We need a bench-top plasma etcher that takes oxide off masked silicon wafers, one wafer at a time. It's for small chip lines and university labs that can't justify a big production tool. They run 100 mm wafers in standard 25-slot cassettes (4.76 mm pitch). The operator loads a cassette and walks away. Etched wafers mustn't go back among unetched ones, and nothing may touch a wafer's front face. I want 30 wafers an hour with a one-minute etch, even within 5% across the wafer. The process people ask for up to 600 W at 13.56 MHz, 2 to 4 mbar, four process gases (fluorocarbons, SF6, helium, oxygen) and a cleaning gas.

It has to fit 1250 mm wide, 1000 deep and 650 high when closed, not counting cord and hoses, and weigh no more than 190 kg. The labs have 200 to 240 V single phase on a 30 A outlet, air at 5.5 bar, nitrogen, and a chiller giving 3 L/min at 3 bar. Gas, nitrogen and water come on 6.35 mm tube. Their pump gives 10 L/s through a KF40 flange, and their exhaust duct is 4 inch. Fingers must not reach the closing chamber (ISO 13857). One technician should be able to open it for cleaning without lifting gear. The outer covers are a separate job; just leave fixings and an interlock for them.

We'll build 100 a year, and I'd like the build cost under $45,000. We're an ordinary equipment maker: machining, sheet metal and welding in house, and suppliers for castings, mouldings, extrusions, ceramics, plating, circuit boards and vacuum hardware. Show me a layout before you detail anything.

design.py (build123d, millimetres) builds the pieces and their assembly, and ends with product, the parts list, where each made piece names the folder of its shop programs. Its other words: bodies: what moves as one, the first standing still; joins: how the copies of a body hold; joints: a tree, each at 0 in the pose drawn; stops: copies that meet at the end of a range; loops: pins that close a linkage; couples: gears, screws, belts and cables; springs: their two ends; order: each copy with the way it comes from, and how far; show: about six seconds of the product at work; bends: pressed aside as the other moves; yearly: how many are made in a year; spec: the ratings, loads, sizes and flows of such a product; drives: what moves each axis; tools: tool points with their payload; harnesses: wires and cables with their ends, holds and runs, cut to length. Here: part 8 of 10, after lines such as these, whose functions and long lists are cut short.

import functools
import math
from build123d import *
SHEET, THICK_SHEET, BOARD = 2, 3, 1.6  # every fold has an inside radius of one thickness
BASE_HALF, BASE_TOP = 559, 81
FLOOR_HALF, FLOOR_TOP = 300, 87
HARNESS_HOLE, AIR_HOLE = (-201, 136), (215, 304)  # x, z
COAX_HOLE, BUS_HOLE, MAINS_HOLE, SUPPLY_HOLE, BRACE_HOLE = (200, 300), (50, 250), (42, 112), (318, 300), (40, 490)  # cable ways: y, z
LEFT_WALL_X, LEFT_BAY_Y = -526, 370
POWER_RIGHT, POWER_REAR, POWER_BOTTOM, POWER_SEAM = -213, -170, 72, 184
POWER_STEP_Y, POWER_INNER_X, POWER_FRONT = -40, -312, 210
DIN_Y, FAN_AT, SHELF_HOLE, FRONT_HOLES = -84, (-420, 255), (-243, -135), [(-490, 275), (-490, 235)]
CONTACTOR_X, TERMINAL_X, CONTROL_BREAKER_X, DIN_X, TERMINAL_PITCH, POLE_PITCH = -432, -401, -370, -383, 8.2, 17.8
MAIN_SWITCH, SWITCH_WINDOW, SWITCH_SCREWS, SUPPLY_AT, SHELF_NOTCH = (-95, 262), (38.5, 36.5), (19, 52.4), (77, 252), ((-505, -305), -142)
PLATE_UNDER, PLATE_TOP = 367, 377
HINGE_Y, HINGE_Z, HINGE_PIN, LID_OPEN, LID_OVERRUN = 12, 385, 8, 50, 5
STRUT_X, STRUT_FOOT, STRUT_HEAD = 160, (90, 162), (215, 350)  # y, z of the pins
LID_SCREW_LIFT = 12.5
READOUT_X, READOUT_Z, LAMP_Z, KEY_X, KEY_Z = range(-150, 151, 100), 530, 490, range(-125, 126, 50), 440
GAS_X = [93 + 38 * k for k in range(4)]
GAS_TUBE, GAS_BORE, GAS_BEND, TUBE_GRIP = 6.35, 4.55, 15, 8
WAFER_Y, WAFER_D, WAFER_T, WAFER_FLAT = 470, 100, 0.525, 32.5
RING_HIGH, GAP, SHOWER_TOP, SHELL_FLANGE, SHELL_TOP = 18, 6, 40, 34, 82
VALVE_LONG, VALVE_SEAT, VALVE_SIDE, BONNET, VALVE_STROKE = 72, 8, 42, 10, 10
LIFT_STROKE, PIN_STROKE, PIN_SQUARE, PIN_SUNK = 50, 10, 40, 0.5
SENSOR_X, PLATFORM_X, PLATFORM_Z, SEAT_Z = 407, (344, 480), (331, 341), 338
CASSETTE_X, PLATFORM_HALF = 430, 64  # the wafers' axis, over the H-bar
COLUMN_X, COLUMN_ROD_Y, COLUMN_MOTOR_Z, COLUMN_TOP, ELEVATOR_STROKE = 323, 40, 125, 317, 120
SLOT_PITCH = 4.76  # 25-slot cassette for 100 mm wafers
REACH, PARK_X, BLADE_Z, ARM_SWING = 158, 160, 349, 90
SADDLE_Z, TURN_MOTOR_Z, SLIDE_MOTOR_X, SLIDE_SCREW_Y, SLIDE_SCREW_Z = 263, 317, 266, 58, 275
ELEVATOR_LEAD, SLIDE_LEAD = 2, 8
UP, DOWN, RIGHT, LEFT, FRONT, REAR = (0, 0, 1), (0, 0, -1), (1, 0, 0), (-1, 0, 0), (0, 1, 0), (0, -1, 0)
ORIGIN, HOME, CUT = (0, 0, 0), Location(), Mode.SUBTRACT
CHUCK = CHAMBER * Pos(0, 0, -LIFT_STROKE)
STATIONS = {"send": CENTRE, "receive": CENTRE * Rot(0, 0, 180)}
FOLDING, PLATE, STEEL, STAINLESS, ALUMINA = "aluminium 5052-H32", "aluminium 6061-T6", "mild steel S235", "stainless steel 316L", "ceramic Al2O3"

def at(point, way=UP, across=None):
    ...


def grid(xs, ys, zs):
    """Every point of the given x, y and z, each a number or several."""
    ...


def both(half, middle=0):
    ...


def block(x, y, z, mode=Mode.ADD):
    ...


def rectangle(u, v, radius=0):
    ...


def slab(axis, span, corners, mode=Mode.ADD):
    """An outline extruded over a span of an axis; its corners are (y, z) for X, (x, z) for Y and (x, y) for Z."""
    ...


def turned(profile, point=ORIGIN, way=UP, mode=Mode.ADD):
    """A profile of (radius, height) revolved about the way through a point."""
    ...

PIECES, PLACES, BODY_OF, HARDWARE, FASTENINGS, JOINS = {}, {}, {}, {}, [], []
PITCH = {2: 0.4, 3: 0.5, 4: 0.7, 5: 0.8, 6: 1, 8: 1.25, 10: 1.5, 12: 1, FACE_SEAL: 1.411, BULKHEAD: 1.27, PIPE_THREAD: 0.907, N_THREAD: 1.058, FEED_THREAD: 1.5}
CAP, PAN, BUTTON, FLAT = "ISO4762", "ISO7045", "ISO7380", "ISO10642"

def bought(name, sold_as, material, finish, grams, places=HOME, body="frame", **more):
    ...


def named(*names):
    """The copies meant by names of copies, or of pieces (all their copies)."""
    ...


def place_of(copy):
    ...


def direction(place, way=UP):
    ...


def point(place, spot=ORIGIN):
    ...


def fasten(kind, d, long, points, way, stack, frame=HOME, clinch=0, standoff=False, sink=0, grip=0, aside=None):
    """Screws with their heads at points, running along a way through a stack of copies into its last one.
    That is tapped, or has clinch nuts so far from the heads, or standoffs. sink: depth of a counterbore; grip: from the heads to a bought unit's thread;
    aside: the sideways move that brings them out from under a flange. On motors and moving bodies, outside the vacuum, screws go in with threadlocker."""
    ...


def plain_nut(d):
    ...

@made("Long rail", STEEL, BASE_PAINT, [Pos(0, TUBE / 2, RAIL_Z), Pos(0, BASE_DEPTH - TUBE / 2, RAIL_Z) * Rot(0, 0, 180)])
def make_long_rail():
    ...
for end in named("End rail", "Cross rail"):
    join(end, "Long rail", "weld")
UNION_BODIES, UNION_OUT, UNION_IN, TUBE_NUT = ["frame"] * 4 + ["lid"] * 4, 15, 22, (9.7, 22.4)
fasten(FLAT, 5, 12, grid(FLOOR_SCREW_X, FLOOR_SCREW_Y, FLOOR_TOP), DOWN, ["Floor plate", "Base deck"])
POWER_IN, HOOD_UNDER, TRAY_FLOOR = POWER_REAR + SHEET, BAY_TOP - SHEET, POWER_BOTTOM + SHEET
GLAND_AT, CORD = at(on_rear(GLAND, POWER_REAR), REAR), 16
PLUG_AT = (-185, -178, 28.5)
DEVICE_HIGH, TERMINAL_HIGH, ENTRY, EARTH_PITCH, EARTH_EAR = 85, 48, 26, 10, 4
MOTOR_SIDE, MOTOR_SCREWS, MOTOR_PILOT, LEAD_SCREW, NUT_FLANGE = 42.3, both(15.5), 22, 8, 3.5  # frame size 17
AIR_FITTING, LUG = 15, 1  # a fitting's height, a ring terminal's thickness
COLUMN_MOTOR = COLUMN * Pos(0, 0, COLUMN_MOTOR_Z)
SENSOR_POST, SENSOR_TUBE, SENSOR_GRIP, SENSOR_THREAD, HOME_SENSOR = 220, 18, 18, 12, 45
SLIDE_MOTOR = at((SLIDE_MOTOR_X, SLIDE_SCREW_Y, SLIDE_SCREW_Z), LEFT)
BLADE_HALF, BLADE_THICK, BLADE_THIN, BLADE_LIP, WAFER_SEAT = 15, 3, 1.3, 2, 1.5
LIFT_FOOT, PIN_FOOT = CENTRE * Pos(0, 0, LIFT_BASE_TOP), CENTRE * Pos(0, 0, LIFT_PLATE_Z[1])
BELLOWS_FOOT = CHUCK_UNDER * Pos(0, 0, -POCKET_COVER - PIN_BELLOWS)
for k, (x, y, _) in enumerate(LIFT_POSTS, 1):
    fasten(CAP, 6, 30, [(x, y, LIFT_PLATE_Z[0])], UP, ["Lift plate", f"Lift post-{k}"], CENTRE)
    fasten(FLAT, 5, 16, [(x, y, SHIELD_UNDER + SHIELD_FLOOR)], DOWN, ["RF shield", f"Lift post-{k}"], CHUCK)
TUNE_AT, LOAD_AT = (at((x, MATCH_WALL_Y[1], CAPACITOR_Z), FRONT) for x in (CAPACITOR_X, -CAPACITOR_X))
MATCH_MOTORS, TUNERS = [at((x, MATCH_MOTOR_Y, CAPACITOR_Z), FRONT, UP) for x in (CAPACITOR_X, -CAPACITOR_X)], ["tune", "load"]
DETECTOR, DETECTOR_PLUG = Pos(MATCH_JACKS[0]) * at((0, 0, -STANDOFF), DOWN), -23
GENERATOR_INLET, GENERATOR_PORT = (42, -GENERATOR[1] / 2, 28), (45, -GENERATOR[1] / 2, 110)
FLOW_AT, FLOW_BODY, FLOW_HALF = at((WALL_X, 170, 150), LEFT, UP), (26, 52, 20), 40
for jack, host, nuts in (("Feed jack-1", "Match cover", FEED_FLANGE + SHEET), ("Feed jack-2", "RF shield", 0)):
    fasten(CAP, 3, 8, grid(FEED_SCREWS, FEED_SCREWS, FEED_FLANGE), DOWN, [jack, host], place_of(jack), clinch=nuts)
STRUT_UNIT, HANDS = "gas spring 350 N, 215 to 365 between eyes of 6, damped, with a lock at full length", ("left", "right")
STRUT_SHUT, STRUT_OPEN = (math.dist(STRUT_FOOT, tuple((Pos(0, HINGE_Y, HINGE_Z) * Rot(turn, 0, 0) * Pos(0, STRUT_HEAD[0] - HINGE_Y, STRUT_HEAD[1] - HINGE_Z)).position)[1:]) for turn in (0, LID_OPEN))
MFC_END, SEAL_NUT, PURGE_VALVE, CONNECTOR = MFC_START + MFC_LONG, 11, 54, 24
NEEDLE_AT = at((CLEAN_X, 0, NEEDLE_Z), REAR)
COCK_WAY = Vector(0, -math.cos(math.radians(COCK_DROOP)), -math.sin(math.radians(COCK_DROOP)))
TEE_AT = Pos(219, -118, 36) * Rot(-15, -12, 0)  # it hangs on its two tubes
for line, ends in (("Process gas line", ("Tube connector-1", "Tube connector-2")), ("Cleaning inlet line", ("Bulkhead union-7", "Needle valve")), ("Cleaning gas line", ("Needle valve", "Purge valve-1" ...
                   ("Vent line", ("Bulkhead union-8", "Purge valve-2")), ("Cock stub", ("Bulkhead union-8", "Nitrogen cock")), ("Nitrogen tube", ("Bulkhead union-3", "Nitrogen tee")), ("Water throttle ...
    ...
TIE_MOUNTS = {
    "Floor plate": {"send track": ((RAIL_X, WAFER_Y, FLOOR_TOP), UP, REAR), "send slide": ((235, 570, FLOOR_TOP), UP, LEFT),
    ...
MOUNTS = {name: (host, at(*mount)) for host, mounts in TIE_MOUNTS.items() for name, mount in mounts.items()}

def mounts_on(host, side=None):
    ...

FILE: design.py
@bought("Tie mount", "adhesive cable tie mount 19 x 19", "PA6", "white plastic", 1, [place for _, place in MOUNTS.values()], [BODY_OF[f"{host}-1"] for host, _ in MOUNTS.values()])
def make_tie_mount():
    with BuildPart() as piece:
        slab("Z", (0, 1.5), rectangle(both(9.5), both(9.5), 2))
        block(both(4), both(3), (1.5, 4.5))
        block(both(2), both(3), (1.5, 3), CUT)
    return piece.part


for host in TIE_MOUNTS:
    JOINS.extend([mount, f"{host}-1", "glue"] for mount in mounts_on(host).split(", "))

# Each holds one ring terminal on a bare patch
EARTH_POINTS = {"tray": ("Power tray", at((-470, -14, TRAY_FLOOR))), "cover": ("Power tray", at((-282, -75, TRAY_FLOOR))), "hood": ("Power tray", at((-243, -75, TRAY_FLOOR))),
                "floor": ("Floor plate", at((-110, 75, FLOOR_TOP))), "lid": ("Frame plate", at((-135, 80, PLATE_UNDER), DOWN)),
                "liner": ("Power liner", at((POWER_INNER_X, 135, 130), LEFT)), "front": ("Power front", at((-410, POWER_FRONT - SHEET, 125), REAR)),
                "shelf": ("Power shelf", at((-275, -100, POWER_SEAM))), "liner top": ("Power liner", at((-250, POWER_STEP_Y - SHEET, 245), REAR)),
                **{f"{wall} foot": ("Base deck", at((x, y, BASE_TOP))) for wall, x, y in (("wall", -488, 62), ("liner", -348, 72), ("front", -345, 186))}}
EARTH_STUDS = {"Power cover": at((-322, POWER_REAR, 125), FRONT), "Power hood": at((-486, POWER_REAR, 308), FRONT),
               "Left bay wall": at((LEFT_WALL_X, 135, 130), RIGHT)}
for host, spot in EARTH_POINTS.values():
    fasten(PAN, 4, 6, [(0, 0, LUG)], DOWN, [host], spot, clinch=(LUG + SHEET) * (PIECES[host]["material"] == FOLDING))
JOINS += [[f"Earth stud-{k}", f"{host}-1", "press"] for k, host in enumerate(EARTH_STUDS, 1)]


@bought("Earth stud", "STUD M4x10", "steel", "yellow zinc steel", 1, list(EARTH_STUDS.values()))
def make_earth_stud():
    with BuildPart() as piece:
        turned([(0, 0), (2, 0), (2, 9.5), (1.55, 10), (0, 10)])
    return piece.part


@bought("Earth nut", "ISO4032 M4", "stainless steel 304", "stainless", 0.8, [spot * Pos(0, 0, SHEET + LUG) for spot in EARTH_STUDS.values()])
def make_earth_nut():
    with BuildPart() as piece:
        plain_nut(4)
    return piece.part


# ---------------------------------------------------------------- order of assembly
ORDER, MEMBERS = [], {}


def steps(*rows):
    """Rows of (names, the way they come from, travel). A sheet gets its pressed nuts beforehand; screws go in once all that they hold is there."""
    out, there = [], set()
    for names, way, travel in (row + (None, 700)[len(row) - 1:] for row in rows):
        put = named(*names.split(", "))
        for k, copy in enumerate(put):
            pressed = [row for row in FASTENINGS if row["nuts"] and row["copies"][-1] == copy]
            if pressed:
                put[k] = f"@{copy} with nuts"
                MEMBERS[put[k]] = {copy}
                ORDER.append({"group": put[k][1:], "steps": [{"put": [copy]}] + [{"put": row["nuts"], "from": direction(row["heads"][0], DOWN), "travel": 11} for row in pressed]})
        for together in [[name] for name in put] if put[0].startswith("@") else [put]:
            out.append({"put": together, **({"in_place": way} if isinstance(way, str) else {"path": way} if isinstance(way, list) and isinstance(way[0], tuple) else {"from": list(way), "travel": travel} if way else {})})
        there.update(copy for name in put for copy in MEMBERS.get(name, [name]))
        for row in FASTENINGS:
            if row["screws"] and there.issuperset(row["copies"]) and row["screws"][0] not in there:
                there.update(row["screws"])
                back, clear = direction(row["heads"][0]), row["long"] + row["sink"] + 1
                out.append({"put": row["screws"], **({"path": [[v * clear for v in back], row["aside"], (0, 0, 400)]} if row["aside"] else {"from": back, "travel": clear})})
    return out, there


def group(name, *rows):
    built, MEMBERS["@" + name] = steps(*rows)
    ORDER.append({"group": name, "steps": built})


def each(name, first, last):
    return ", ".join(f"{name}-{k}" for k in range(first, last + 1))


group("floor", ("Floor plate",), ("Right rear post, Left rear post, Front post, Deck pillar, Rear cleat, Track leg, Strut foot", UP), (mounts_on("Floor plate"), UP))
group("exhaust", ("Exhaust plate",), ("Exhaust collar", REAR), ("Exhaust mesh", FRONT))
group("centre rear", ("Centre rear panel",), ("@exhaust", REAR), (each("Bulkhead union", 1, 4), REAR), (each("Bulkhead nut", 1, 4), FRONT), ("Harness grommet, Hose grommet", REAR),
      *[(mounts_on("Centre rear panel", side), side) for side in (FRONT, REAR)])
group("left side", ("Left side wall",), ("Motion board", RIGHT), ("Cover ledge-2", LEFT), (each("Wall grommet", 4, 5), LEFT))
group("right side", ("Right side wall",), (each("Wall grommet", 1, 3), RIGHT), ("Cover ledge-1", RIGHT), ("Flow switch, " + mounts_on("Right side wall"), LEFT))
group("right far", ("Right far wall",), ("Intake collar", REAR))
group("right wall", ("Right bay wall",), ("Control board", LEFT))
group("bay rear", ("Bay rear panel",), ("D socket 15-3", REAR), ("Socket nut", FRONT))
group("front", ("Front panel",), ("Stop button, Start button", FRONT), ("Contact block", REAR))
group("mains", ("Power tray",), ("Mounting rail, Mains filter", UP), *[(device, UP) for device in named("Mains terminal", "Control breaker", "Main contactor")])
group("left wall", ("Left bay wall",), ("Earth stud-3", LEFT), ("Relay board, Main breaker, Earth nut-3", RIGHT))
group("liner", ("Power liner",), ("Wall grommet-6, Motor supply, " + mounts_on("Power liner"), LEFT), (mounts_on("Motor supply"), LEFT))
group("shelf", ("Power shelf",), ("Wall grommet-7, " + mounts_on("Power shelf"), UP))
group("power front", ("Power front",), ("Power fan, Wall grommet-8, Wall grommet-9", REAR), ("Power socket, Fuse holder", UP))
group("power cover", ("Power cover",), ("Cord clamp, Earth stud-1", REAR), ("Cord clamp nut, Earth nut-1", FRONT))
group("power hood", ("Power hood",), ("Earth stud-2", REAR), ("Earth nut-2", FRONT, 20))
for k, (station, frame) in enumerate(STATIONS.items(), 1):
    outward, inward, pair = direction(frame, RIGHT), direction(frame, LEFT), (2 * k - 1, 2 * k)
    group(f"{station} carriage", (f"Elevator carriage-{k}",), (each("Elevator bush", *pair), DOWN), (f"Elevator nut-{k}", DOWN), (each("Platform rib", *pair), outward))
    group(f"{station} elevator", (f"Elevator foot-{k}",), (f"Elevator motor-{k}, Elevator screw-{k}", DOWN), (each("Elevator rod", *pair), UP), (each("Rod buffer", *pair), UP), (f"@{station} carriage", UP), (f"Elevator head-{k}", UP), (f"Screw bush-{k}", UP),
          (f"Home bracket-{k}", FRONT), (f"Home sensor-{pair[0]}", FRONT), (f"Sensor nut-{pair[0]}", FRONT))
    group(f"{station} platform", (f"Cassette platform-{k}",), (f"Cassette fence-{k}", REAR))
    group(f"{station} slide drive", (f"Slide motor bracket-{k}",), (f"Slide motor-{k}, Slide screw-{k}", outward))
    group(f"{station} arm drive", (f"Arm motor-{k}, Arm motor shaft-{k}",), (f"Index sensor-{k}", DOWN))
    group(f"{station} track", (f"Track beam-{k}",), (f"Home sensor-{2 * k}", DOWN), (f"Sensor nut-{2 * k}", UP), (f"Track rail-{k}", UP), (f"Track carriage-{k}", inward), (f"Slide stop-{k}", UP), (f"Arm saddle-{k}", UP), (f"Slide nut-{k}", inward),
          (f"@{station} arm drive", direction(frame, REAR)))
    group(f"{station} blade", (f"Arm blade-{k}",), (each("Wafer pad", 3 * k - 2, 3 * k), UP))
    group(f"{station} sensor post", (f"Sensor foot-{k}",), (f"Sensor post-{k}", UP))
group("deck", ("Lid switch",), ("Sensor nut-7", UP), ("Track deck", UP), ("Sensor nut-8, Rear sill, Front sill", UP))
group("pin lifter", ("Pocket cover",), ("Pin bellows", DOWN), ("Pin rod", DOWN), ("Rod bush", UP), ("Pin keeper", UP), ("Lift pin", UP), ("Pin plate", UP), ("Pocket seal", UP))
group("shield", ("RF shield",), ("Bellows guard", DOWN), ("Lift post", DOWN))
group("electrode", ("Lower electrode",), ("Channel cap", DOWN), ("@pin lifter", DOWN), ("RF socket-3, Water connector-3, Water connector-4", DOWN), ("Insulating disc", DOWN), ("@shield", DOWN),
      ("Feed jack-2", DOWN), ("Feed plug-2", DOWN), ("Door seal", UP))
group("lift", ("Lift base",), ("Lift cylinder, Lift cylinder rod", UP), (each("Reed switch", 1, 2), LEFT), ("Lift guide rod", UP), ("Lift plate", UP), ("Lift bush, " + mounts_on("Lift plate"), UP), ("Pin cylinder, Pin cylinder rod", UP),
      ("Reed switch-3", RIGHT, 20), ("Reed switch-4", LEFT, 20), ("Air fitting-1, Air fitting-2, Small air fitting", REAR), ("Pin coupling", UP), ("@electrode", [(0, 9, 0), (0, 0, 700)]))
group("coil", ("Tune strap, Load strap",), ("Match coil", UP), ("Blocking capacitor", UP), ("Post stud", UP), ("Output post", UP))
group("capacitors", ("Match bulkhead",), ("Tune capacitor, Tune capacitor shaft", FRONT), ("Load capacitor, Load capacitor shaft", FRONT), ("@coil", FRONT), ("Input post", UP), (each("RF socket", 1, 2), UP))
group("match drive", ("Match motor plate",), ("Match motor-1, Match motor shaft-1", REAR), ("Match motor-2, Match motor shaft-2", REAR), ("Position sensor", REAR), ("Match coupling", FRONT))
group("match", ("Match tray",), ("@capacitors", UP), ("@match drive", REAR), ("Coupling set screw", UP))
group("detector", ("Detector board",), ("Current pick-up", DOWN))
group("match cover", ("Match cover",), ("N jack, Feed jack-1, " + mounts_on("Match cover"), UP), ("@detector", DOWN), ("N plug-1, Feed plug-1", UP), ("Match fan", UP))
group("shell", ("Chamber shell",), *[(plug, direction(place_of(plug))) for plug in named("Passage plug")], ("Water jacket", UP), ("Exhaust head", UP), ("KF40 stub-2", LEFT), ("KF16 stub", RIGHT), ("Head cap", UP),
      ("Tube connector-2, Relief valve, Shell thermostat", UP), ("Water connector-1", LEFT), ("Water connector-2", RIGHT), ("Atmosphere switch", FRONT), ("Vacuum switch, Endpoint cell", REAR))
group("valve insert", ("Valve bonnet",), ("Valve bellows, Valve spring", REAR), ("Valve poppet", REAR), ("Valve cylinder, Valve cylinder rod", FRONT), ("Air fitting-3", DOWN), ("Poppet seal, Bonnet seal", REAR))
group("vacuum valve", ("Valve body",), ("KF40 stub-1", LEFT), ("@valve insert", FRONT), ("Ballast valve", DOWN), ("Valve coil-7", RIGHT))
group("manifold", ("Seal gland",), ("Seal nut", FRONT), ("Gas manifold", FRONT), ("Manifold plug-1", LEFT), ("Manifold plug-2", RIGHT), ("Tube connector-1, Final valve", UP), ("Purge valve", FRONT))
group("gas module", ("Gas tray",), ("Flow controller", UP), ("Gas valve", REAR), ("Gas filter", REAR), ("@manifold", FRONT), (each("Valve coil", 1, 6) + ", Valve coil-8", UP))
group("upper rear", ("Upper rear panel",), (each("Bulkhead union", 5, 8) + ", BNC jack, Lamp test button, D socket 25, D socket 15-1, D socket 15-2", REAR), (each("Bulkhead nut", 5, 8) + ", Jack nut", FRONT),
      ("Jack post", REAR), ("Needle valve", FRONT), ("Needle valve nut", REAR), ("Needle valve knob", REAR))
group("left brace", ("Left brace",), ("Gas board, Wall grommet-10", RIGHT), (mounts_on("Left brace"), LEFT))
group("nitrogen tee", ("Nitrogen tee",), ("Nitrogen tube", direction(TEE_AT)))
group("interlock", ("Interlock bracket",), ("Cover interlock", DOWN))
group("keys", ("Display board",), ("Key switch", FRONT))
group("display", ("Display bezel",), ("Display pane, Lid handle", FRONT), ("Display chassis", REAR), ("@keys", REAR))
group("lid", ("Frame plate",), ("Strut lug, Slot lintel", DOWN), ("Hinge lug, " + mounts_on("Frame plate"), UP), ("@shell", UP), ("Plenum seal, Back seal, Ring seal", DOWN), ("Upper electrode", DOWN), ("Isolation ring", DOWN), ("Retaining ring", DOWN),
      ("Contact fingers", DOWN), ("Finger ring", DOWN), ("@gas module", UP), ("@left brace", UP), ("Right brace", UP), ("@interlock", UP), ("@upper rear", REAR), ("@vacuum valve", FRONT, 60), ("Port washer", REAR),
      ("KF40 ring", LEFT, 20), ("Foreline", [(-5, 0, 0), (0, 0, 300)]),
      ("KF40 clamp jaw-1", UP), ("KF40 clamp-1", [(0, 0, -45), (0, 150, 0), (0, 0, 400)]), ("KF40 clamp jaw-2", REAR, 36), ("KF40 clamp-2", FRONT, 36),
      ("KF16 ring-1", RIGHT), ("Gauge valve", RIGHT), ("KF16 ring-2", RIGHT), ("Capacitance gauge", RIGHT), ("KF16 clamp jaw", [(0, 0, -18), (0, 100, 0), (0, 0, 400)]), ("KF16 clamp", UP),
      ("Process gas line", UP), ("Cleaning inlet line", FRONT, 12), ("Cleaning gas line", FRONT, 12), ("Vent line", FRONT, 12), ("Gas cover", REAR), ("@display", UP),
      ("Tube nut-2, Tube nut-3", REAR), ("Cock stub, Water throttle", REAR), ("Nitrogen cock, Nitrogen cock knob", tuple(COCK_WAY)))
MAIN, _ = steps(
    ("Long rail-1",), ("Cross rail", FRONT), ("Long rail-2", FRONT), ("End rail", UP), ("Base deck", UP), ("Foot pad", DOWN, 20), ("Foot", DOWN, 20), ("Rating plate", REAR), ("@floor", UP),
    ("@match", UP), ("@match cover", UP), ("Air valve block, Air regulator", UP),
    ("@send track", UP), ("@receive track", UP), ("@lift", UP), ("@send slide drive", RIGHT), ("@receive slide drive", LEFT),
    ("@send elevator", RIGHT), ("@receive elevator", LEFT), ("Generator spacer", UP), ("Generator keeper", UP),
    ("@centre rear", REAR), ("@left side", UP), ("@right side", UP), (mounts_on("Base deck"), UP), ("Hinge post", UP), ("@right far", UP), ("Right partition", RIGHT), (mounts_on("Right far wall"), FRONT, 10),
    ("RF generator", [(0, -20, 0), (700, 0, 0)]), ("N plug-2", REAR), (mounts_on("RF generator"), UP), ("@right wall", RIGHT), ("@bay rear", REAR),
    ("@mains", REAR), ("Earth bar", UP), ("Mains plug", UP), ("@liner", UP), ("@shelf", [(-10, 0, 0), (0, 0, 30), (0, -10, 0), (0, 0, 400)]), ("@left wall", LEFT), ("Control transformer", UP), ("@power front", FRONT, 40), ("Left partition", LEFT),
    ("Left far wall", UP), (mounts_on("Left far wall"), FRONT, 10), ("Cassette switch", REAR, 20), ("@send sensor post", RIGHT), ("@receive sensor post", LEFT), ("Wafer sensor", UP), (each("Sensor nut", 5, 6), UP),
    ("@power cover", REAR), ("@power hood", UP), ("Power plug", UP), ("Tube nut-1", REAR), ("@nitrogen tee", REAR),
    ("Right well panel", [(0, 5, 0), (400, 0, 0)]), ("Left well panel", [(0, 15, 0), (0, 0, 400)]), ("@front", FRONT), ("@deck", UP), ("Arm hub", UP), ("Hub set screw", [(0, -16, 0), (0, 0, 400)]), ("@send blade", UP), ("@receive blade", UP), ("@send platform", UP), ("@receive platform", UP),
    ("Wafer ring", UP), ("Wafer", UP), ("Gas spring rod-1, Gas spring tube-1", UP), ("Gas spring rod-2, Gas spring tube-2", UP), (each("Strut pin", 1, 2), LEFT, 18),
    ("@lid", UP), ("Hinge pin-1", LEFT, 40), ("Hinge pin-2", RIGHT, 40),
    *[(f"Strut pin-{k}", [(-18, 0, 0), (0, 32, 0), (past, 0, 0), (0, 11, -2), (side * 400, 0, 0)]) for k, past, side in ((3, -35, -1), (4, 66, 1))], ("Lid screw", UP), ("D plug 25, D plug 15", REAR, 10))
ORDER += MAIN

# ---------------------------------------------------------------- axes
def joint(name, kind, on, moves, place, span=None, **more):
    """A joint along the z of a place."""
    return {"name": name, "type": kind, "on": on, "moves": moves, "at": point(place), "axis": direction(place), **({"range": list(span)} if span else {}), **more}


def drive(name, case, output, rated, peak, speed):
    return {"joint": name, "by": named(case, output), "rated": rated, "peak": peak, "speed": speed, "brake": False}


UNSCREWED = 360 * LID_SCREW_LIFT / PITCH[8]
JOINTS = [
    *[joint(f"{hand} lid screw", "screw", "frame", f"{hand} lid screw", place, (0, UNSCREWED), pitch=PITCH[8], comes_out=True) for hand, place in zip(HANDS, PLACES["Lid screw"])],
    joint("lid", "hinge", "frame", "lid", at((0, HINGE_Y, HINGE_Z), RIGHT), (0, LID_OPEN), after={f"{hand} lid screw": UNSCREWED for hand in HANDS}, holds_by=["Gas spring rod-1", "Gas spring tube-1"]),
    joint("electrode lift", "slide", "frame", "electrode", PIN_FOOT, (0, LIFT_STROKE)),
    joint("pins", "slide", "electrode", "pins", BELLOWS_FOOT, (0, PIN_STROKE)),
    joint("vacuum valve", "slide", "lid", "poppet", PLACES["Valve poppet"][0], (0, VALVE_STROKE)),
    joint("tune", "hinge", "frame", "tune", TUNE_AT, both(1800)),
    joint("load", "hinge", "frame", "load", LOAD_AT, both(1800)),
    joint("cleaning gas", "hinge", "lid", "needle", NEEDLE_AT, holds_by=["Needle valve-1", "Needle valve knob-1"]),
    joint("nitrogen cock", "hinge", "lid", "cock", PLACES["Nitrogen cock knob"][0], holds_by=["Nitrogen cock-1", "Nitrogen cock knob-1"]),
]
DRIVES = [  # cylinders at 5.5 bar
    drive("electrode lift", "Lift cylinder", "Lift cylinder rod", 900, 1080, 40),
    drive("pins", "Pin cylinder", "Pin cylinder rod", 80, 110, 20),
    drive("vacuum valve", "Valve cylinder", "Valve cylinder rod", 280, 330, 30),
    drive("tune", "Match motor-1", "Match motor shaft-1", 0.38, 0.48, 360),
    drive("load", "Match motor-2", "Match motor shaft-2", 0.38, 0.48, 360),
]
COUPLES, LOOPS = [], []
for k, hand in enumerate(HANDS, 1):
    x = both(STRUT_X)[k - 1]
    JOINTS += [joint(f"{hand} strut swing", "hinge", "frame", f"{hand} strut rod", at((x, *STRUT_FOOT), RIGHT)),
               joint(f"{hand} strut", "slide", f"{hand} strut rod", f"{hand} strut tube", place_of(f"Gas spring rod-{k}"), (-8, math.ceil(STRUT_OPEN - STRUT_SHUT)))]
    LOOPS.append({"between": [f"{hand} strut tube", "lid"], "at": [x, *STRUT_HEAD], "axis": list(RIGHT)})
TO_CHUCK, TO_CASSETTE = REACH - PARK_X, CASSETTE_X - REACH - PARK_X
for k, (station, frame) in enumerate(STATIONS.items(), 1):
    JOINTS += [joint(f"{station} elevator", "slide", "frame", f"{station} elevator", place_of(f"Elevator nut-{k}"), (-ELEVATOR_STROKE, 0)),
               joint(f"{station} elevator screw", "hinge", "frame", f"{station} elevator screw", frame * COLUMN_MOTOR),
               joint(f"{station} slide", "slide", "frame", f"{station} slide", frame * at((PARK_X, 0, SADDLE_Z), RIGHT), (TO_CHUCK, TO_CASSETTE)),
               joint(f"{station} slide screw", "hinge", "frame", f"{station} slide screw", frame * SLIDE_MOTOR),
               joint(f"{station} arm", "hinge", f"{station} slide", f"{station} arm", place_of(f"Arm motor-{k}"), both(ARM_SWING))]
    DRIVES += [drive(f"{station} elevator", f"Elevator motor-{k}", f"Elevator screw-{k}", 150, 200, 15),
               drive(f"{station} slide", f"Slide motor-{k}", f"Slide screw-{k}", 50, 70, 80),
               drive(f"{station} arm", f"Arm motor-{k}", f"Arm motor shaft-{k}", 0.15, 0.26, 90)]
    COUPLES += [{"follows": f"{station} elevator screw", "drive": f"{station} elevator", "ratio": -360 / ELEVATOR_LEAD, "between": [f"Elevator screw-{k}", f"Elevator nut-{k}"], "unit": True},
                {"follows": f"{station} slide screw", "drive": f"{station} slide", "ratio": 360 / SLIDE_LEAD, "between": [f"Slide screw-{k}", f"Slide nut-{k}"], "unit": True}]

SEND_SLOT, RECEIVE_SLOT = -12 * SLOT_PITCH, -24 * SLOT_PITCH
PINS_TOUCH = BLADE_Z + WAFER_SEAT - point(CHUCK, (0, 0, RING_HIGH - PIN_SUNK))[2]
SHOW = [{"move": move, "seconds": seconds} for move, seconds in (
    ({"electrode lift": LIFT_STROKE, "send elevator": SEND_SLOT, "receive elevator": RECEIVE_SLOT}, 0.9),
    ({"vacuum valve": VALVE_STROKE, "send slide": TO_CASSETTE, "receive slide": TO_CASSETTE}, 0.6),
    ({"tune": 540, "load": -360}, 0.5),
    ({"vacuum valve": 0}, 0.2),
    ({"electrode lift": 0}, 0.5),
    ({"pins": PIN_STROKE, "receive arm": ARM_SWING, "send arm": -ARM_SWING}, 0.5),
    ({"receive slide": TO_CHUCK}, 0.6),
    ({"pins": 0}, 0.2),
    ({"receive slide": TO_CASSETTE}, 0.4),  # straight out between the contact fingers, before the arm turns
    ({"receive arm": 0}, 0.3),
    ({"receive slide": 0}, 0.3),
    ({"receive arm": -ARM_SWING}, 0.3),
    ({"receive slide": TO_CASSETTE, "send slide": TO_CHUCK}, 0.7),
    ({"receive elevator": RECEIVE_SLOT + SLOT_PITCH, "pins": PINS_TOUCH}, 0.3))]

# ---------------------------------------------------------------- wiring and hoses
# Mains 200 to 240 V, at 200 V 10.4 A of a 30 A service: plug, cord, terminals, main breaker and switch 16 A, filter. From there by the contactor to the RF generator (8.6 A),
#   and by the control breaker D4 to the 24 V supply and the transformer.
# Earth: cord, earth bar on the base; tray with its cover and hood, left wall, liner with the shelf, power front, supply, generator, lid.
# Stop, first channel, 24 V AC, fuse 2 A: stop button (first NC), start button (NO, held by relay K1), then the start lamp and the contactor.
# Stop, second channel, FAN24: the contactor's auxiliary contact (CLOSED), stop button (second NC, STARTED), then K1 and the interlock chain.
#   The processor compares CLOSED, STARTED and DRIVE24, and runs nothing again once the contactor or K1 has stuck.
# 24 V DC, 8.8 A, shared out by the relay board: +24V (fuse 2 A) to boards, controllers, gauge, sensors, vent and gauge valves; FAN24 (1 A);
#   DRIVE24 (5 A, cut by K1) to eight steppers of 1.2 A; GAS24 (1.6 A, by K2) to the process, final and cleaning gas valves.
# Interlock chain, 0.3 A: STARTED, its own 0.5 A fuse on the motion board (behind it the match's fan), lid switch, cover interlock (behind it the air pilot valves
#   and the stepper drivers' enable), shell thermostat, vacuum switch, then the coils of K2 (gas) and K3 (RF permit). K3's coil returns through the coolant flow switch.
# Motion board: motors, pilot valves, sensors, match detector and capacitor positions; by P1, P2 and P4 the gas board; by J10 the display board; by the coax the endpoint cell.
# Control board, on the RS-485 bus cable: sequence, generator, recorder. Each board makes its own 5 V. Pump and chiller stand apart.
GASES, PHASES, STATION_AXES = range(1, len(GAS_X) + 1), ("A1", "A2", "B1", "B2"), ("elevator", "slide", "arm")
PILOTS = ["PILOT_VACUUM", "PILOT_PINS", "PILOT_RAISE", "PILOT_LOWER"]
STATION_SENSORS, LIFT_SENSORS = ("ELEVATOR_HOME", "SLIDE_HOME", "ARM_HOME", "CASSETTE", "WAFER"), ("LIFT_UP", "LIFT_DOWN", "PINS_UP", "PINS_DOWN")
SUPPLY_NETS = ["+24V", "DRIVE24", "GAS24", "GND", "GND", "GND"]
BUTTON_NETS = ["AC24", "NOT_STOPPED", "CLOSED", "STARTED", "RUN", "AC0"]
# The AC is on ways 7 to 10, which the supply's plug leaves empty: with the two plugs swapped nothing starts, and nothing is harmed
RELAY_NETS = ["CLOSED", "STARTED", "VACUUM_OK", "GAS_ENABLE", "RF_ENABLE", "RF_PERMIT", "AC24", "NOT_STOPPED", "RUN", "AC0"]
P1_NETS = [*[f"{signal}{k}" for signal in ("SET", "FLOW", "VALVE") for k in GASES], "+24V", "GND"]
P2_NETS = ["GAS24", "CLEAN", "VENT", "BALLAST", "GAUGE_VALVE", "LID_SHUT", "COVER_SHUT", "GND", "FINAL"]
P4_NETS = ["PRESSURE", "ATMOSPHERE", "VACUUM_OK", "GND"]
J10_NETS = ["GND", "+24V", "DATA", "CLOCK", "LATCH", "LAMP_TEST", *[f"KEY{k + 1}" for k in range(len(KEY_X))]]
BUS_NETS = ["+24V", "GND", "BUS_A", "BUS_B", "RF_PERMIT", "PRESSURE", "EMISSION"]
DETECTOR_NETS = ["+5V", "GND", "PHASE", "MAGNITUDE"]
CORE_COLOURS = "white brown green yellow grey pink blue red black violet grey-pink red-blue white-green brown-green"  # DIN 47100
SENSOR_CABLE, MOTOR_CABLE, DRIVE_CABLE, FOIL_CABLE = "0.14 PUR chain cable", "0.25 grey chain cable", "0.34 cable", "0.14 grey foil screened cable"
CABLE_D = {SENSOR_CABLE: {2: 2.6, 3: 2.9}, MOTOR_CABLE: {4: 4}, DRIVE_CABLE: {2: 4, 4: 4.8, 5: 5.2, 9: 6.8, 10: 7.2}, FOIL_CABLE: {2: 3, 4: 3.6, 5: 4, 12: 5.6, 14: 6}}  # across, by the number of cores


def motor_nets(*motors):
    return [f"{motor}_{phase}".upper() for motor in motors for phase in PHASES]


def paired(signals, common):
    return [net for signal in signals for net in (signal, common)]


def station_motors(station):
    return motor_nets(*[f"{station}_{axis}" for axis in STATION_AXES])


def station_sensors(station):
    return [*paired([f"{station.upper()}_{sensor}" for sensor in STATION_SENSORS], "GND"), "+24V"]


# Each board's connectors, numbered in this order: family, (x, y, turn) on the board, nets from pin 1 on
HEADERS = {
    "Relay board": {
        "inlet": ("Mini-Fit", (-60, -30, 0), ["SUPPLY24", "GND"]), "contactor": ("KK", (-58, 34, 0), ["RUN", "AC0", "FAN24", "CLOSED"]), "transformer": ("VH", (10, 38, 0), ["AC24", "AC0"]),
        "relays": ("Mini-Fit", (52, 30, 0), RELAY_NETS), "supply": ("Mini-Fit", (56, -18, 0), SUPPLY_NETS), "fan": ("KK", (58, -40, 0), ["FAN24", "GND", None])},
    "Motion board": {
        "supply": ("Mini-Fit", (84, 76, 0), SUPPLY_NETS), "relays": ("Mini-Fit", (44, 58, 0), RELAY_NETS), "bus": ("KK", (-60, 80, 0), BUS_NETS),
        "P1": ("KK", (-92, -48, 90), P1_NETS), "P2": ("KK", (-92, 6, 90), P2_NETS), "P4": ("KK", (-92, 40, 90), P4_NETS), "J10": ("KK", (-66, -62, 90), J10_NETS),
        "endpoint": ("KK", (-72, 58, 90), ["ENDPOINT", "GND"]), "detector": ("KK", (42, 12, 90), DETECTOR_NETS), "pilots": ("KK", (20, -12, 90), [*PILOTS, "COVER_SHUT", "RF_ENABLE", "RF_WANTED"]),
        "send motors": ("KK", (100, 34, 90), station_motors("send")), "receive motors": ("KK", (100, -42, 90), station_motors("receive")),
        "match motors": ("KK", (38, -80, 0), motor_nets(*TUNERS)), "buttons": ("KK", (88, -80, 0), BUTTON_NETS), "lid switch": ("KK", (66, -80, 0), ["CHAIN24", "LID_SHUT"]),
        "send sensors": ("KK", (-34, -82, 0), station_sensors("send")), "receive sensors": ("KK", (-34, -62, 0), station_sensors("receive")),
        "lift sensors": ("KK", (2, -62, 0), paired(LIFT_SENSORS, "GND")), "positions": ("KK", (-2, -42, 0), ["+5V", "TUNE_AT", "GND", "+5V", "LOAD_AT", "GND"]),
        "match fan": ("KK", (42, 32, 90), ["CHAIN24", "GND", "FAN_TURNS"])},
    "Control board": {
        "bus": ("KK", (-20, 32, 0), BUS_NETS), "generator": ("KK", (20, 32, 0), ["RF_SET", "RF_FORWARD", "RF_REFLECTED", "GND", "RF_ON", "RF_ON_RETURN", "RF_LOOP", "RF_LOOP_RETURN"]),
        "recorder": ("KK", (108, 24, 0), ["PEN_POWER", "PEN_REFLECTED", "PEN_PRESSURE", "PEN_EMISSION", "GND"])},
    "Gas board": {
        "P1": ("KK", (-50, -16, 90), P1_NETS), "P2": ("KK", (-26, -40, 0), P2_NETS), "P4": ("KK", (-50, 30, 90), [*P4_NETS, "MONITOR", "GND"]),
        "valves": ("KK", (8, -40, 0), [*paired([f"VALVE{k}" for k in GASES], "GAS24"), "LID_SHUT", "COVER_SHUT"]),
        "controllers": ("KK", (30, 14, 0), [net for k in GASES for net in ("+24V", "GND", f"COMMAND{k}", f"SENSED{k}")]),
        "chamber": ("KK", (58, -15, 90), ["CLEAN", "GAS24", "VENT", "+24V", "+24V", "GND", "GAUGE", "GAUGE_VALVE", "+24V", "+24V", "ATMOSPHERE", "COVER_SHUT", "SHELL_COOL", "SHELL_COOL", "VACUUM_OK"]),
        "ballast": ("KK", (36, -40, 0), ["BALLAST", "+24V"]), "final": ("KK", (48, -40, 0), ["FINAL", "GAS24", None])},  # a third way keeps the interlocked valve's plug from being swapped with the ballast's
    "Display board": {"J10": ("KK", (-196, 36, 90), J10_NETS), "lamp test": ("pluggable", (-216, 74, 0), ["LAMP_TEST", "GND"])},
    "Detector board": {"errors": ("KK behind", (DETECTOR_PLUG, 0, 90), DETECTOR_NETS)},
}


def header(board, key):
    return {"board": f"{board}-1", "ref": f"J{list(HEADERS[board]).index(key) + 1}", "keyed": "label"}


def end(copy, by, spot, way, row=None, **more):
    """Where wires end on a piece, in that piece's own frame."""
    place = place_of(copy)
    return {"on": copy, "by": by, "at": point(place, spot), "out": direction(place, way), **({"row": direction(place, row)} if row else {}), **more}


def plugged(ways, k):
    return end(f"D socket {ways}-{k}", f"D-sub {ways}", (0, 0, 13), UP, drawn=f"D plug {ways}-{k}", keyed="label")


def solder_cups(ways, k):
    return end(f"D socket {ways}-{k}", "solder", (0, 0, -9), DOWN, RIGHT, pitch=2.5)


def coax_plugged(socket, plug, cable_at=(26, 0, 34)):
    return {**end(plug, "BNC", cable_at, RIGHT, drawn=plug, fitted_in_place=True), "on": socket}


def poles(device, way):
    return end(f"{device}-1", "ferrule", (0, way[1] * DEVICE_HIGH / 2, ENTRY), way, RIGHT, pitch=POLE_PITCH)


def switch_poles(height):
    return end("Main breaker-1", "ferrule", (0, height, 47), UP, RIGHT, pitch=SWITCH_SCREWS[0])


def terminals(way):
    return end("Mains terminal-1", "ferrule", (TERMINAL_PITCH / 2, way[1] * TERMINAL_HIGH / 2, ENTRY), way, LEFT, pitch=TERMINAL_PITCH)


def filter_tabs(way):
    return end("Mains filter-1", "spade 6.3", (0, way[1] * 34, ENTRY), way, LEFT, pitch=POLE_PITCH)


def earth_way(k):
    return end("Earth bar-1", "ferrule", (EARTH_PITCH * (k - 3), 0, 12), UP)


def earth_screw(name, way):
    host, spot = EARTH_POINTS[name]
    return {"on": f"{host}-1", "by": "ring M4", "at": point(spot), "out": list(way), "row": direction(spot)}


def supply_screws(y):
    return end("Motor supply-1", "screw", (107.5, y, 10), RIGHT, FRONT, pitch=9.5)


def ring_end(copy, height, way, stud):
    return {"on": copy, "by": "ring M4", "at": point(place_of(copy), (0, 0, height)), "out": list(way), "row": list(stud)}


def motor_leads(copy, behind, way):
    """Where a stepper's four wires leave its side, so far behind its face."""
    spot = Pos(Vector(way) * MOTOR_SIDE / 2) * place_of(copy)
    return {"on": copy, "by": "lead", "at": point(spot, (0, 0, -behind)), "out": list(way), "pitch": 1.2}, "black green red blue"


def coil_leads(k):
    return end(f"Valve coil-{k}", "lead", (-12, 0, 29), UP, FRONT, pitch=2), "blue red"


def through_grommet(dx, dz):
    return grid(HARNESS_HOLE[0] + dx, (-8, 18), HARNESS_HOLE[1] + dz)


def harness(name, ends, runs, cover=None, forks=None, across=6, **more):
    """A run lists ends, tie mounts and forks, with the free length and the points between them. forks: name, place and way."""
    holds = {fork: {"at": list(spot), "along": list(way)} for fork, (spot, way) in (forks or {}).items()}
    for k, (mount, (_, place)) in enumerate(MOUNTS.items(), 1):
        if any(mount in via for via in runs):
            holds[mount] = {"tie": f"Tie mount-{k}", "at": point(place, (0, 0, 4.5 + across / 2)), "along": direction(place, RIGHT)}
    covers = cover if isinstance(cover, list) else [cover] * len(runs)
    return {"name": name, "ends": ends, "holds": holds, **more,
            "runs": [{"via": [list(v) if isinstance(v, tuple) else v for v in via], **({"cover": over} if over else {})} for via, over in zip(runs, covers)]}


def lead(name, first, long, route, last, cover=None, **more):
    """A harness of one run."""
    return harness(name, {"a": first, "b": last}, [["a", long, *route, "b"]], cover, **more)


def loom(name, board, key, size, amps, ends, runs, cover=None, extra=(), **more):
    """Shares a header's pins out in turn, as single wires or, if the size is a cable's, as one cable to each end.
    ends: name, then the end, its wires' colours and, unless they count from 1, its pins."""
    far = [(to, pin, colour) for to, (_, colours, *pins) in ends.items() for pin, colour in zip(pins or range(1, 99), colours.split())]
    wires, cores = [], {to: [] for to in ends}
    for k, (net, (to, pin, colour)) in enumerate(zip(HEADERS[board][key][2], far), 1):
        wires.append([net, f"board.{k}", f"{to}.{pin}", f"{size} {colour}", amps])
        cores[to].append([net, str(k), str(pin), colour, amps])
    if size in CABLE_D:
        more["cables"] = [{"kind": f"{len(rows)}x{size}", "d": CABLE_D[size][len(rows)], "from": "board", "to": to, "cores": rows} for to, rows in cores.items()]
    else:
        more["wires"] = [*wires, *extra]
    return harness(name, {"board": header(board, key), **{to: row[0] for to, row in ends.items()}}, runs, cover, **more)


def cable(kind, d):
    return [{"kind": kind, "d": d, "from": "a", "to": "b"}]


def signal_cable(kind, d, nets, amps=0.1):
    return [{**cable(kind, d)[0], "cores": [[net, str(k), str(k), colour, amps] for k, (net, colour) in enumerate(zip(nets, CORE_COLOURS.split()), 1)]}]


def mains_pair(stage, mm2, amps, first="a", last="b"):
    return [[f"L{k}_{stage}", f"{first}.{k}", f"{last}.{k}", f"{mm2} mm2 {colour}", amps] for k, colour in enumerate(("black", "white"), 1)]


def earth_wire(mm2, first="a.1", last="b.1"):
    return [["PE", first, last, f"{mm2} mm2 green-yellow", 0]]


def stripped(kind, d, wires):
    """A cable from the plug, whose cores go on as these wires."""
    return {"wires": wires, "cables": [{"kind": kind, "d": d, "from": "plug", "to": "strip", "cores": [[net, str(k), str(k), size.split()[-1], amps] for k, (net, _, _, size, amps) in enumerate(wires, 1)]}]}


def station_harness(station, *runs):
    k, motors = list(STATIONS).index(station) + 1, zip(STATION_AXES, (30, 35.5, 29.5), (LEFT, FRONT, REAR))
    ends = {axis: motor_leads(f"{axis.capitalize()} motor-{k}", behind, direction(STATIONS[station], way)) for axis, behind, way in motors}
    return loom(f"{station.capitalize()} motor harness", "Motion board", f"{station} motors", MOTOR_CABLE, 1.2, ends, runs, across=8, after="Hinge post-1")


def sensor_harness(station, *runs):
    k, pair = list(STATIONS).index(station) + 1, "black blue"
    ends = {"elevator": (end(f"Home sensor-{2 * k - 1}", "lead", (0, 0, -HOME_SENSOR), DOWN, pitch=1.2), pair), "slide": (end(f"Home sensor-{2 * k}", "lead", (0, 0, -HOME_SENSOR), DOWN, pitch=1.2), pair),
            "arm": (end(f"Index sensor-{k}", "lead", (0, 11, 5), FRONT, pitch=1.2), pair), "cassette": (end(f"Cassette switch-{k}", "lead", ORIGIN, DOWN, pitch=1.2), pair),
            "wafer": (wafer_plug(station, REAR, "wafer lead.b"), pair + " brown")}
    return loom(f"{station.capitalize()} sensor harness", "Motion board", f"{station} sensors", SENSOR_CABLE, 0.02, ends, runs, ["ties", *[None] * (len(runs) - 1)], across=7, after="@power hood")


def wafer_plug(station, way, mate):
    """One half of the inline pair that lies on the base beside a sensor's post."""
    x, _, z = point(STATIONS[station], (SENSOR_X + 30, 0, BASE_TOP + 6))
    return {"on": "Base deck-1", "by": "JST SM 3", "at": [x, WAFER_Y - 20, z], "out": list(way), "mates": f"{station.capitalize()} {mate}"}


def wafer_lead(station, long, route):
    """The sensor's own cable: it goes down the post before the sensor is screwed in, and gets its plug afterwards. IEC 60947-5-2: black output, blue 0 V, brown +24 V."""
    sensor = f"Wafer sensor-{list(STATIONS).index(station) + 1}"
    cores = [[net, str(k), str(k), colour, 0.02] for k, (net, colour) in enumerate(zip(station_sensors(station)[-3:], ("black", "blue", "brown")), 1)]
    return lead(f"{station.capitalize()} wafer lead", end(sensor, "lead", ORIGIN, DOWN, pitch=1.2), long, route, {**wafer_plug(station, FRONT, "sensor harness.wafer"), "fitted_in_place": True},
                cables=[{**cable(f"3x{SENSOR_CABLE}", CABLE_D[SENSOR_CABLE][3])[0], "cores": cores}], after=sensor)


def service_hose(name, union, long, route, last, kind="clear PFA", **more):
    return lead(name, end(f"Bulkhead union-{union}", "fitting", (0, 0, -UNION_IN), DOWN), long, route, last, cables=cable(f"{kind} hose 6.35x4.3", GAS_TUBE), across=7, **more)


def connector(k):
    return end(f"Water connector-{k}", "fitting", (0, 0, CONNECTOR), UP)


def flow_port(way):
    return end("Flow switch-1", "fitting", (0, way[1] * FLOW_HALF, FLOW_BODY[2] / 2), way)


def air_hose(name, port, long, route, fitting, d):
    return lead(name, end("Air valve block-1", "fitting", (*port, 50), UP), long, route, end(fitting, "fitting", (0, 0, AIR_FITTING), UP), cables=cable(f"clear PU hose {d}x{d - 2}", d))


CORD_COIL = [(-398, -225, 100), (-340, -238, 82), (-265, -222, 48), (-185, -222, 18), (-125, -288, 8), (-138, -388, 8), (-225, -445, 8), (-332, -420, 8), (-397, -330, 8), (-388, -220, 8), (-305, -158, 8),
             (-217, -198, 8), (-180, -303, 16), (-212, -405, 25), (-300, -442, 25), (-393, -424, 25), (-452, -350, 25), (-446, -238, 25), (-372, -165, 26), (-287, -162, 27)]

POWER_WIRING = [
    harness("Mains cord", {"plug": {"on": "Mains plug-1", "by": "mould", "at": list(PLUG_AT), "out": list(LEFT)},
                           "strip": {"by": "strip", "at": point(GLAND_AT, (0, 0, -14)), "along": list(FRONT)}, "b": terminals(REAR), "earth": earth_way(3)},
            [["strip", 18, "clamp", 1830, *CORD_COIL, "plug"], ["strip", 49, "b"], ["strip", 255, (-411, -134, 111), (-409, -108, 128), (-408, -50, 128), (-412, -12, 116), (-425, 12, 120), (-443, 25, 128), (-450, 32, 112), "earth"]],  # earth lets go last
            [None, "sleeve", None], **stripped("3x6 rubber cable", CORD, mains_pair("IN", 6, 10.4, "strip") + earth_wire(6, "strip.3", "earth.1")),
            holds={"clamp": {"by": "Cord clamp-1", "at": point(GLAND_AT, (0, 0, 4)), "along": list(FRONT)}}, after="@power cover"),
    lead("Breaker feed", terminals(FRONT), 320, [(-396, -22, 104), (-392, -8, 150), (-394, -45, 235), (-415, -88, 282)], switch_poles(24), "sleeve", wires=mains_pair("IN", 6, 10.4), after="@left wall"),
    lead("Filter feed", switch_poles(-24), 220, [(-445, -98, 232), (-445, -112, 195), (-470, -132, 160), (-490, -154, 130), (-490, -152, 104)], filter_tabs(REAR), "sleeve",
         wires=mains_pair("ON", 2.5, 10.4), after="@left wall"),
    harness("Filtered mains", {"a": filter_tabs(FRONT), "b": poles("Main contactor", FRONT), "c": {**poles("Control breaker", FRONT), "row": list(LEFT)}},
            [["a", 120, (-488, -12, 102), (-462, 2, 104), (-436, -12, 101), "b"], ["b", 125, (-430, -16, 110), (-402, -10, 128), (-372, -16, 112), "c"]],  # twin ferrules at the contactor
            wires=mains_pair("CLEAN", 2.5, 10.4) + mains_pair("CLEAN", 2.5, 1.8, "b", "c"), after="Earth bar-1"),
    lead("Tray earth", earth_screw("tray", LEFT), 120, [(-500, -10, 84), (-500, 18, 105), (-478, 31, 118)], earth_way(1), wires=earth_wire(2.5), after="Earth bar-1"),
    lead("Cover earth", earth_screw("cover", REAR), 170, [(-278, -122, 84), (-262, -120, 108), (-256, -105, 128), (-258, -135, 135), (-282, -160, 125)], ring_end("Earth stud-1", SHEET, RIGHT, FRONT), wires=earth_wire(2.5)),
    lead("Hood earth", earth_screw("hood", REAR), 245, [(-240, -118, 90), (-240, -133, 140), (-243, -135, 183), (-255, -142, 205), (-290, -153, 194), "hood earth", 250, (-360, -150, 198), (-370, -125, 250), (-400, -145, 300), (-448, -163, 308)],
         ring_end("Earth stud-2", SHEET, RIGHT, FRONT), wires=earth_wire(2.5), across=4),
    lead("Wall earth", earth_screw("wall foot", FRONT), 115, [(-490, 100, 88), (-505, 92, 118), (-520, 105, 130)], ring_end("Earth stud-3", SHEET, REAR, RIGHT), wires=earth_wire(2.5), after="@left wall"),
    lead("Liner earth", earth_screw("liner foot", FRONT), 110, [(-346, 108, 88), (-330, 96, 118), (-316, 105, 130)], earth_screw("liner", REAR), wires=earth_wire(2.5), after="@liner"),
    lead("Shelf earth", earth_screw("shelf", FRONT), 85, [(-272, -68, 190), (-254, -48, 212)], earth_screw("liner top", DOWN), wires=earth_wire(2.5), after="@shelf"),
    lead("Front earth", earth_screw("front foot", LEFT), 100, [(-380, 188, 88), (-370, 196, 115), (-380, 204, 125)], earth_screw("front", RIGHT), wires=earth_wire(2.5), after="@power front"),
    lead("Lid earth", earth_screw("lid", RIGHT), 215, [(-95, 82, 355), (-85, 85, 310), (-125, 45, 275), "lid earth", 185, (-135, 16, 170), (-140, 60, 115), (-135, 75, 92)], earth_screw("floor", LEFT),
         wires=earth_wire(2.5), across=4),
    harness("Generator mains", {"plug": end("RF generator-1", "C19", Vector(GENERATOR_INLET) - (0, 3, 0), REAR, UP, exit=list(LEFT)), "strip": {"by": "strip", "at": [-370, *MAINS_HOLE], "along": list(LEFT)},
                                "b": poles("Main contactor", REAR), "earth": earth_way(5)},
            [["plug", 280, *grid((270, 220), *MAINS_HOLE), "mains 3", 135, "mains 2", 135, "mains 1", 250, *grid((-220, -330), *MAINS_HOLE), "strip"], ["strip", 85, (-400, 40, 118), (-422, 34, 120), "earth"],
             ["strip", 295, (-395, 38, 125), (-420, 0, 155), (-432, -60, 152), (-432, -120, 146), (-434, -148, 128), (-434, -150, 105), "b"]],
            **stripped("3x2.5 cable", 8.5, mains_pair("RF", 2.5, 8.6, "strip") + earth_wire(2.5, "strip.3", "earth.1")), across=9, after="@liner"),
    harness("Control mains", {"a": poles("Control breaker", REAR), "supply": supply_screws(-31), "transformer": end("Control transformer-1", "ferrule", (0, -44, 82), REAR, RIGHT, pitch=10), "earth": earth_way(4)},
            [["a", 125, (-368, -148, 106), (-345, -148, 128), (-328, -122, 152), "fork", 110, (-324, -68, 180), (-323, -66, 210), "supply"],
             ["fork", 85, "control mains", 165, (-335, 25, 162), (-395, 30, 164), (-418, 45, 163), "transformer"], ["control mains", 195, (-335, 22, 156), (-400, 24, 152), (-436, 32, 135), "earth"]],
            forks={"fork": ((-324, -95, 158), FRONT)}, after="Control transformer-1", across=7,
            wires=mains_pair("CONTROL", 1, 1.4, last="supply") + mains_pair("CONTROL", 1, 0.4, last="transformer") + earth_wire(1, "supply.3", "earth.1")),
    loom("Supply output", "Relay board", "inlet", "AWG16", 6, {"supply": (supply_screws(28), "red black")},
         [["supply", 120, (-324, -56, 280), (-346, -58, 280), (-350, -28, 280), "supply top", 195, (-358, 36, 272), (-392, 36, 245), (-445, 12, 226), "board"]], after="@left wall"),
    loom("Contactor leads", "Relay board", "contactor", DRIVE_CABLE, 0.3, {"coil": (end("Main contactor-1", "ferrule", (0, 22.5, 56), FRONT, RIGHT, pitch=7), "yellow white red blue")},
         [["coil", 225, (-440, -35, 132), (-468, -20, 170), (-476, 8, 272), "board"]], after="@left wall"),
    harness("Transformer output", {"board": header("Relay board", "transformer"), "winding": end("Control transformer-1", "ferrule", (0, 44, 82), FRONT, RIGHT, pitch=10),
                                   "fuse": end("Fuse holder-1", "solder", (0, 0, -30), DOWN, FRONT, pitch=5)},
            [["winding", 180, (-428, 184, 170), (-455, 160, 215), (-470, 145, 265), "fork", 95, (-490, 200, 279), (-489, 220, 279), (-470, 230, 282), "fuse"], ["board", 125, (-475, 86, 297), (-470, 135, 298), "fork"]],
            forks={"fork": ((-482, 172, 282), FRONT)}, after="@power front",
            wires=[["WINDING", "winding.1", "fuse.1", "AWG20 yellow", 0.5], ["AC24", "fuse.2", "board.1", "AWG20 yellow", 0.5], ["AC0", "winding.2", "board.2", "AWG20 white", 0.5]]),
    loom("Fan lead", "Relay board", "fan", "AWG24", 0.13, {"fan": ({"on": "Power fan-1", "by": "lead", "at": [FAN_AT[0] - 46, POWER_FRONT - 20, FAN_AT[1] - 34], "out": list(LEFT), "pitch": 1.5}, "red black")},
         [["fan", 90, (-480, 178, 216), (-480, 138, 212), "board"]], "twisted", after="@power front"),
    loom("Relay socket leads", "Relay board", "relays", DRIVE_CABLE, 0.3, {"socket": (end("Power socket-1", "solder", (0, 0, -14), DOWN, RIGHT, pitch=3.2), CORE_COLOURS)},
         [["board", 240, (-474, 128, 282), (-488, 165, 268), (-490, 200, 272), (-490, 222, 271), (-462, 236, 264), (-428, 231, 282), "socket"]], after="@power front"),
    loom("Supply socket leads", "Relay board", "supply", "AWG18", 2.5, {"socket": (end("Power socket-2", "solder", (0, 0, -14), DOWN, RIGHT, pitch=3.2), "red red orange " + "white " * 3)},
         [["board", 305, (-473, 134, 237), (-486, 175, 235), (-490, 200, 235), (-488, 226, 235), (-440, 240, 238), (-370, 232, 272), "socket"]], "ties", after="@power front"),
    loom("Relay harness", "Motion board", "relays", "AWG22", 0.3, {"plug": (end("Power socket-1", "Mini-Fit 2x6", (0, 10, 20), FRONT, drawn="Power plug-1", keyed="label"), "red " * 6 + "white " * 4)},
         [["plug", 415, (-400, 275, 338), (-330, 305, 322), (-275, 321, 298), (-232, 321, 297), (-190, 318, 290), (-178, 280, 276), (-182, 232, 273), "board"]], "white ties"),
    loom("Supply harness", "Motion board", "supply", "AWG18", 2.5, {"plug": (end("Power socket-2", "Mini-Fit 2x6", (17, 0, 22), RIGHT, drawn="Power plug-2", keyed="label"), "red red orange " + "white " * 3)},
         [["plug", 285, (-315, 245, 345), (-285, 295, 330), (-262, 315, 304), (-232, 315, 303), (-214, 296, 310), (-188, 278, 308), (-184, 263, 294), "board"]], "white ties"),
]
CHASSIS_WIRING = [
    loom("Gas harness P1", "Motion board", "P1", "AWG22", 0.5, {"plug": (plugged(25, 1), "red " * 13 + "white")},
         [["plug", 470, (-190, -36, 369), (-201, -34, 336), (-197, -32, 298), (-187, -32, 259), (-169, -32, 221), (-155, -34, 189), (-157, -36, 156), (-182, -30, 140), *through_grommet(5, 2), (-190, 60, 155), "board"]], "white ties"),
    loom("Interlock harness P2", "Motion board", "P2", "AWG22", 0.9, {"plug": (plugged(15, 1), "red yellow yellow red yellow yellow green green yellow")},
         [["plug", 465, (-122, -34, 372), (-134, -28, 348), (-138, -26, 312), (-150, -22, 273), (-158, -18, 230), (-148, -18, 190), (-163, -20, 166), (-185, -22, 152), *through_grommet(3, 10), (-190, 60, 190), "board"]], "white ties"),
    loom("Display harness J10", "Motion board", "J10", "AWG22", 0.2, {"plug": (plugged(25, 2), "green " + "red " * 11)},
         [["plug", 540, (-61, -40, 368), (-70, -40, 335), (-102, -40, 275), (-117, -40, 234), (-116, -40, 200), (-127, -40, 166), (-163, -40, 131), (-188, -28, 128), *through_grommet(2, -8), (-185, 85, 135), "board"]], "white ties"),
    harness("Gauge cable P4", {"a": plugged(15, 2), "b": header("Motion board", "P4"), "link": {"by": "splice", "at": [-262, -22, 452], "along": list(UP), "body": "lid"}},
            [["a", 595, (-246, -38, 490), (-245, -30, 455), (-231, -24, 380), (-210, -20, 268), (-197, -24, 182), (-203, -26, 152), *through_grommet(-7, 3), (-196, 48, 200), "b"],
             ["a", 85, (-254, -26, 508), (-263, -23, 482), "link"]], [None, "twisted"],  # a link across two spare pins
            wires=[["LINK", f"a.{pin}", "link.1", f"AWG22 {colour}", 0.1] for pin, colour in ((5, "black"), (6, "white"))], cables=signal_cable("4x0.14 black cable", 4.5, P4_NETS)),
    lead("Endpoint cable", end("BNC jack-1", "BNC", (0, 0, 7), UP, exit=list(DOWN)), 575,
         [(-238, -26, 425), (-226, -24, 372), (-205, -20, 268), (-194, -22, 185), (-200, -22, 156), *through_grommet(-5, 9), (-200, 42, 230), (-182, 85, 275)], header("Motion board", "endpoint"), cables=cable("grey coax", 2.8)),
    loom("Button harness", "Motion board", "buttons", "AWG22", 0.3,
         {button: (end(f"Contact block-{k}", "ferrule", (0, 0, -45), DOWN, RIGHT, pitch=8), *wires) for k, button, *wires in ((1, "stop", "yellow orange red violet"), (2, "start", "blue white", 2, 3))},
         [["board", 190, (-185, 272, 125), (-178, 350, 108), "buttons 1", 160, "buttons 2", 215, (-162, 590, 120), (-170, 590, 250), "stop"],
          ["buttons 2", 135, (-135, 604, 95), "buttons 3", 165, "buttons 4", 245, (155, 602, 115), (170, 590, 250), "start"]], "sleeve",
         extra=[["NOT_STOPPED", "stop.2", "start.1", "AWG22 orange", 0.3]], after="@front"),
    loom("Pilot valve lead", "Motion board", "pilots", DRIVE_CABLE, 0.1,
         {"valves": (end("Air valve block-1", "lead", (-22, 0, 12), LEFT, FRONT, pitch=1.5), "white brown green yellow red"), "flow": (end("Flow switch-1", "lead", (0, 0, FLOW_BODY[2]), UP, FRONT, pitch=1.5), "blue black")},
         [["valves", 195, (148, 212, 110), (136, 202, 180), (112, 200, 208), "air 1", 155, "air 2", 145, "board"], ["flow", 185, (195, 164, 156), (150, 180, 185), (112, 199, 208), "air 1"]], after="Hinge post-1"),
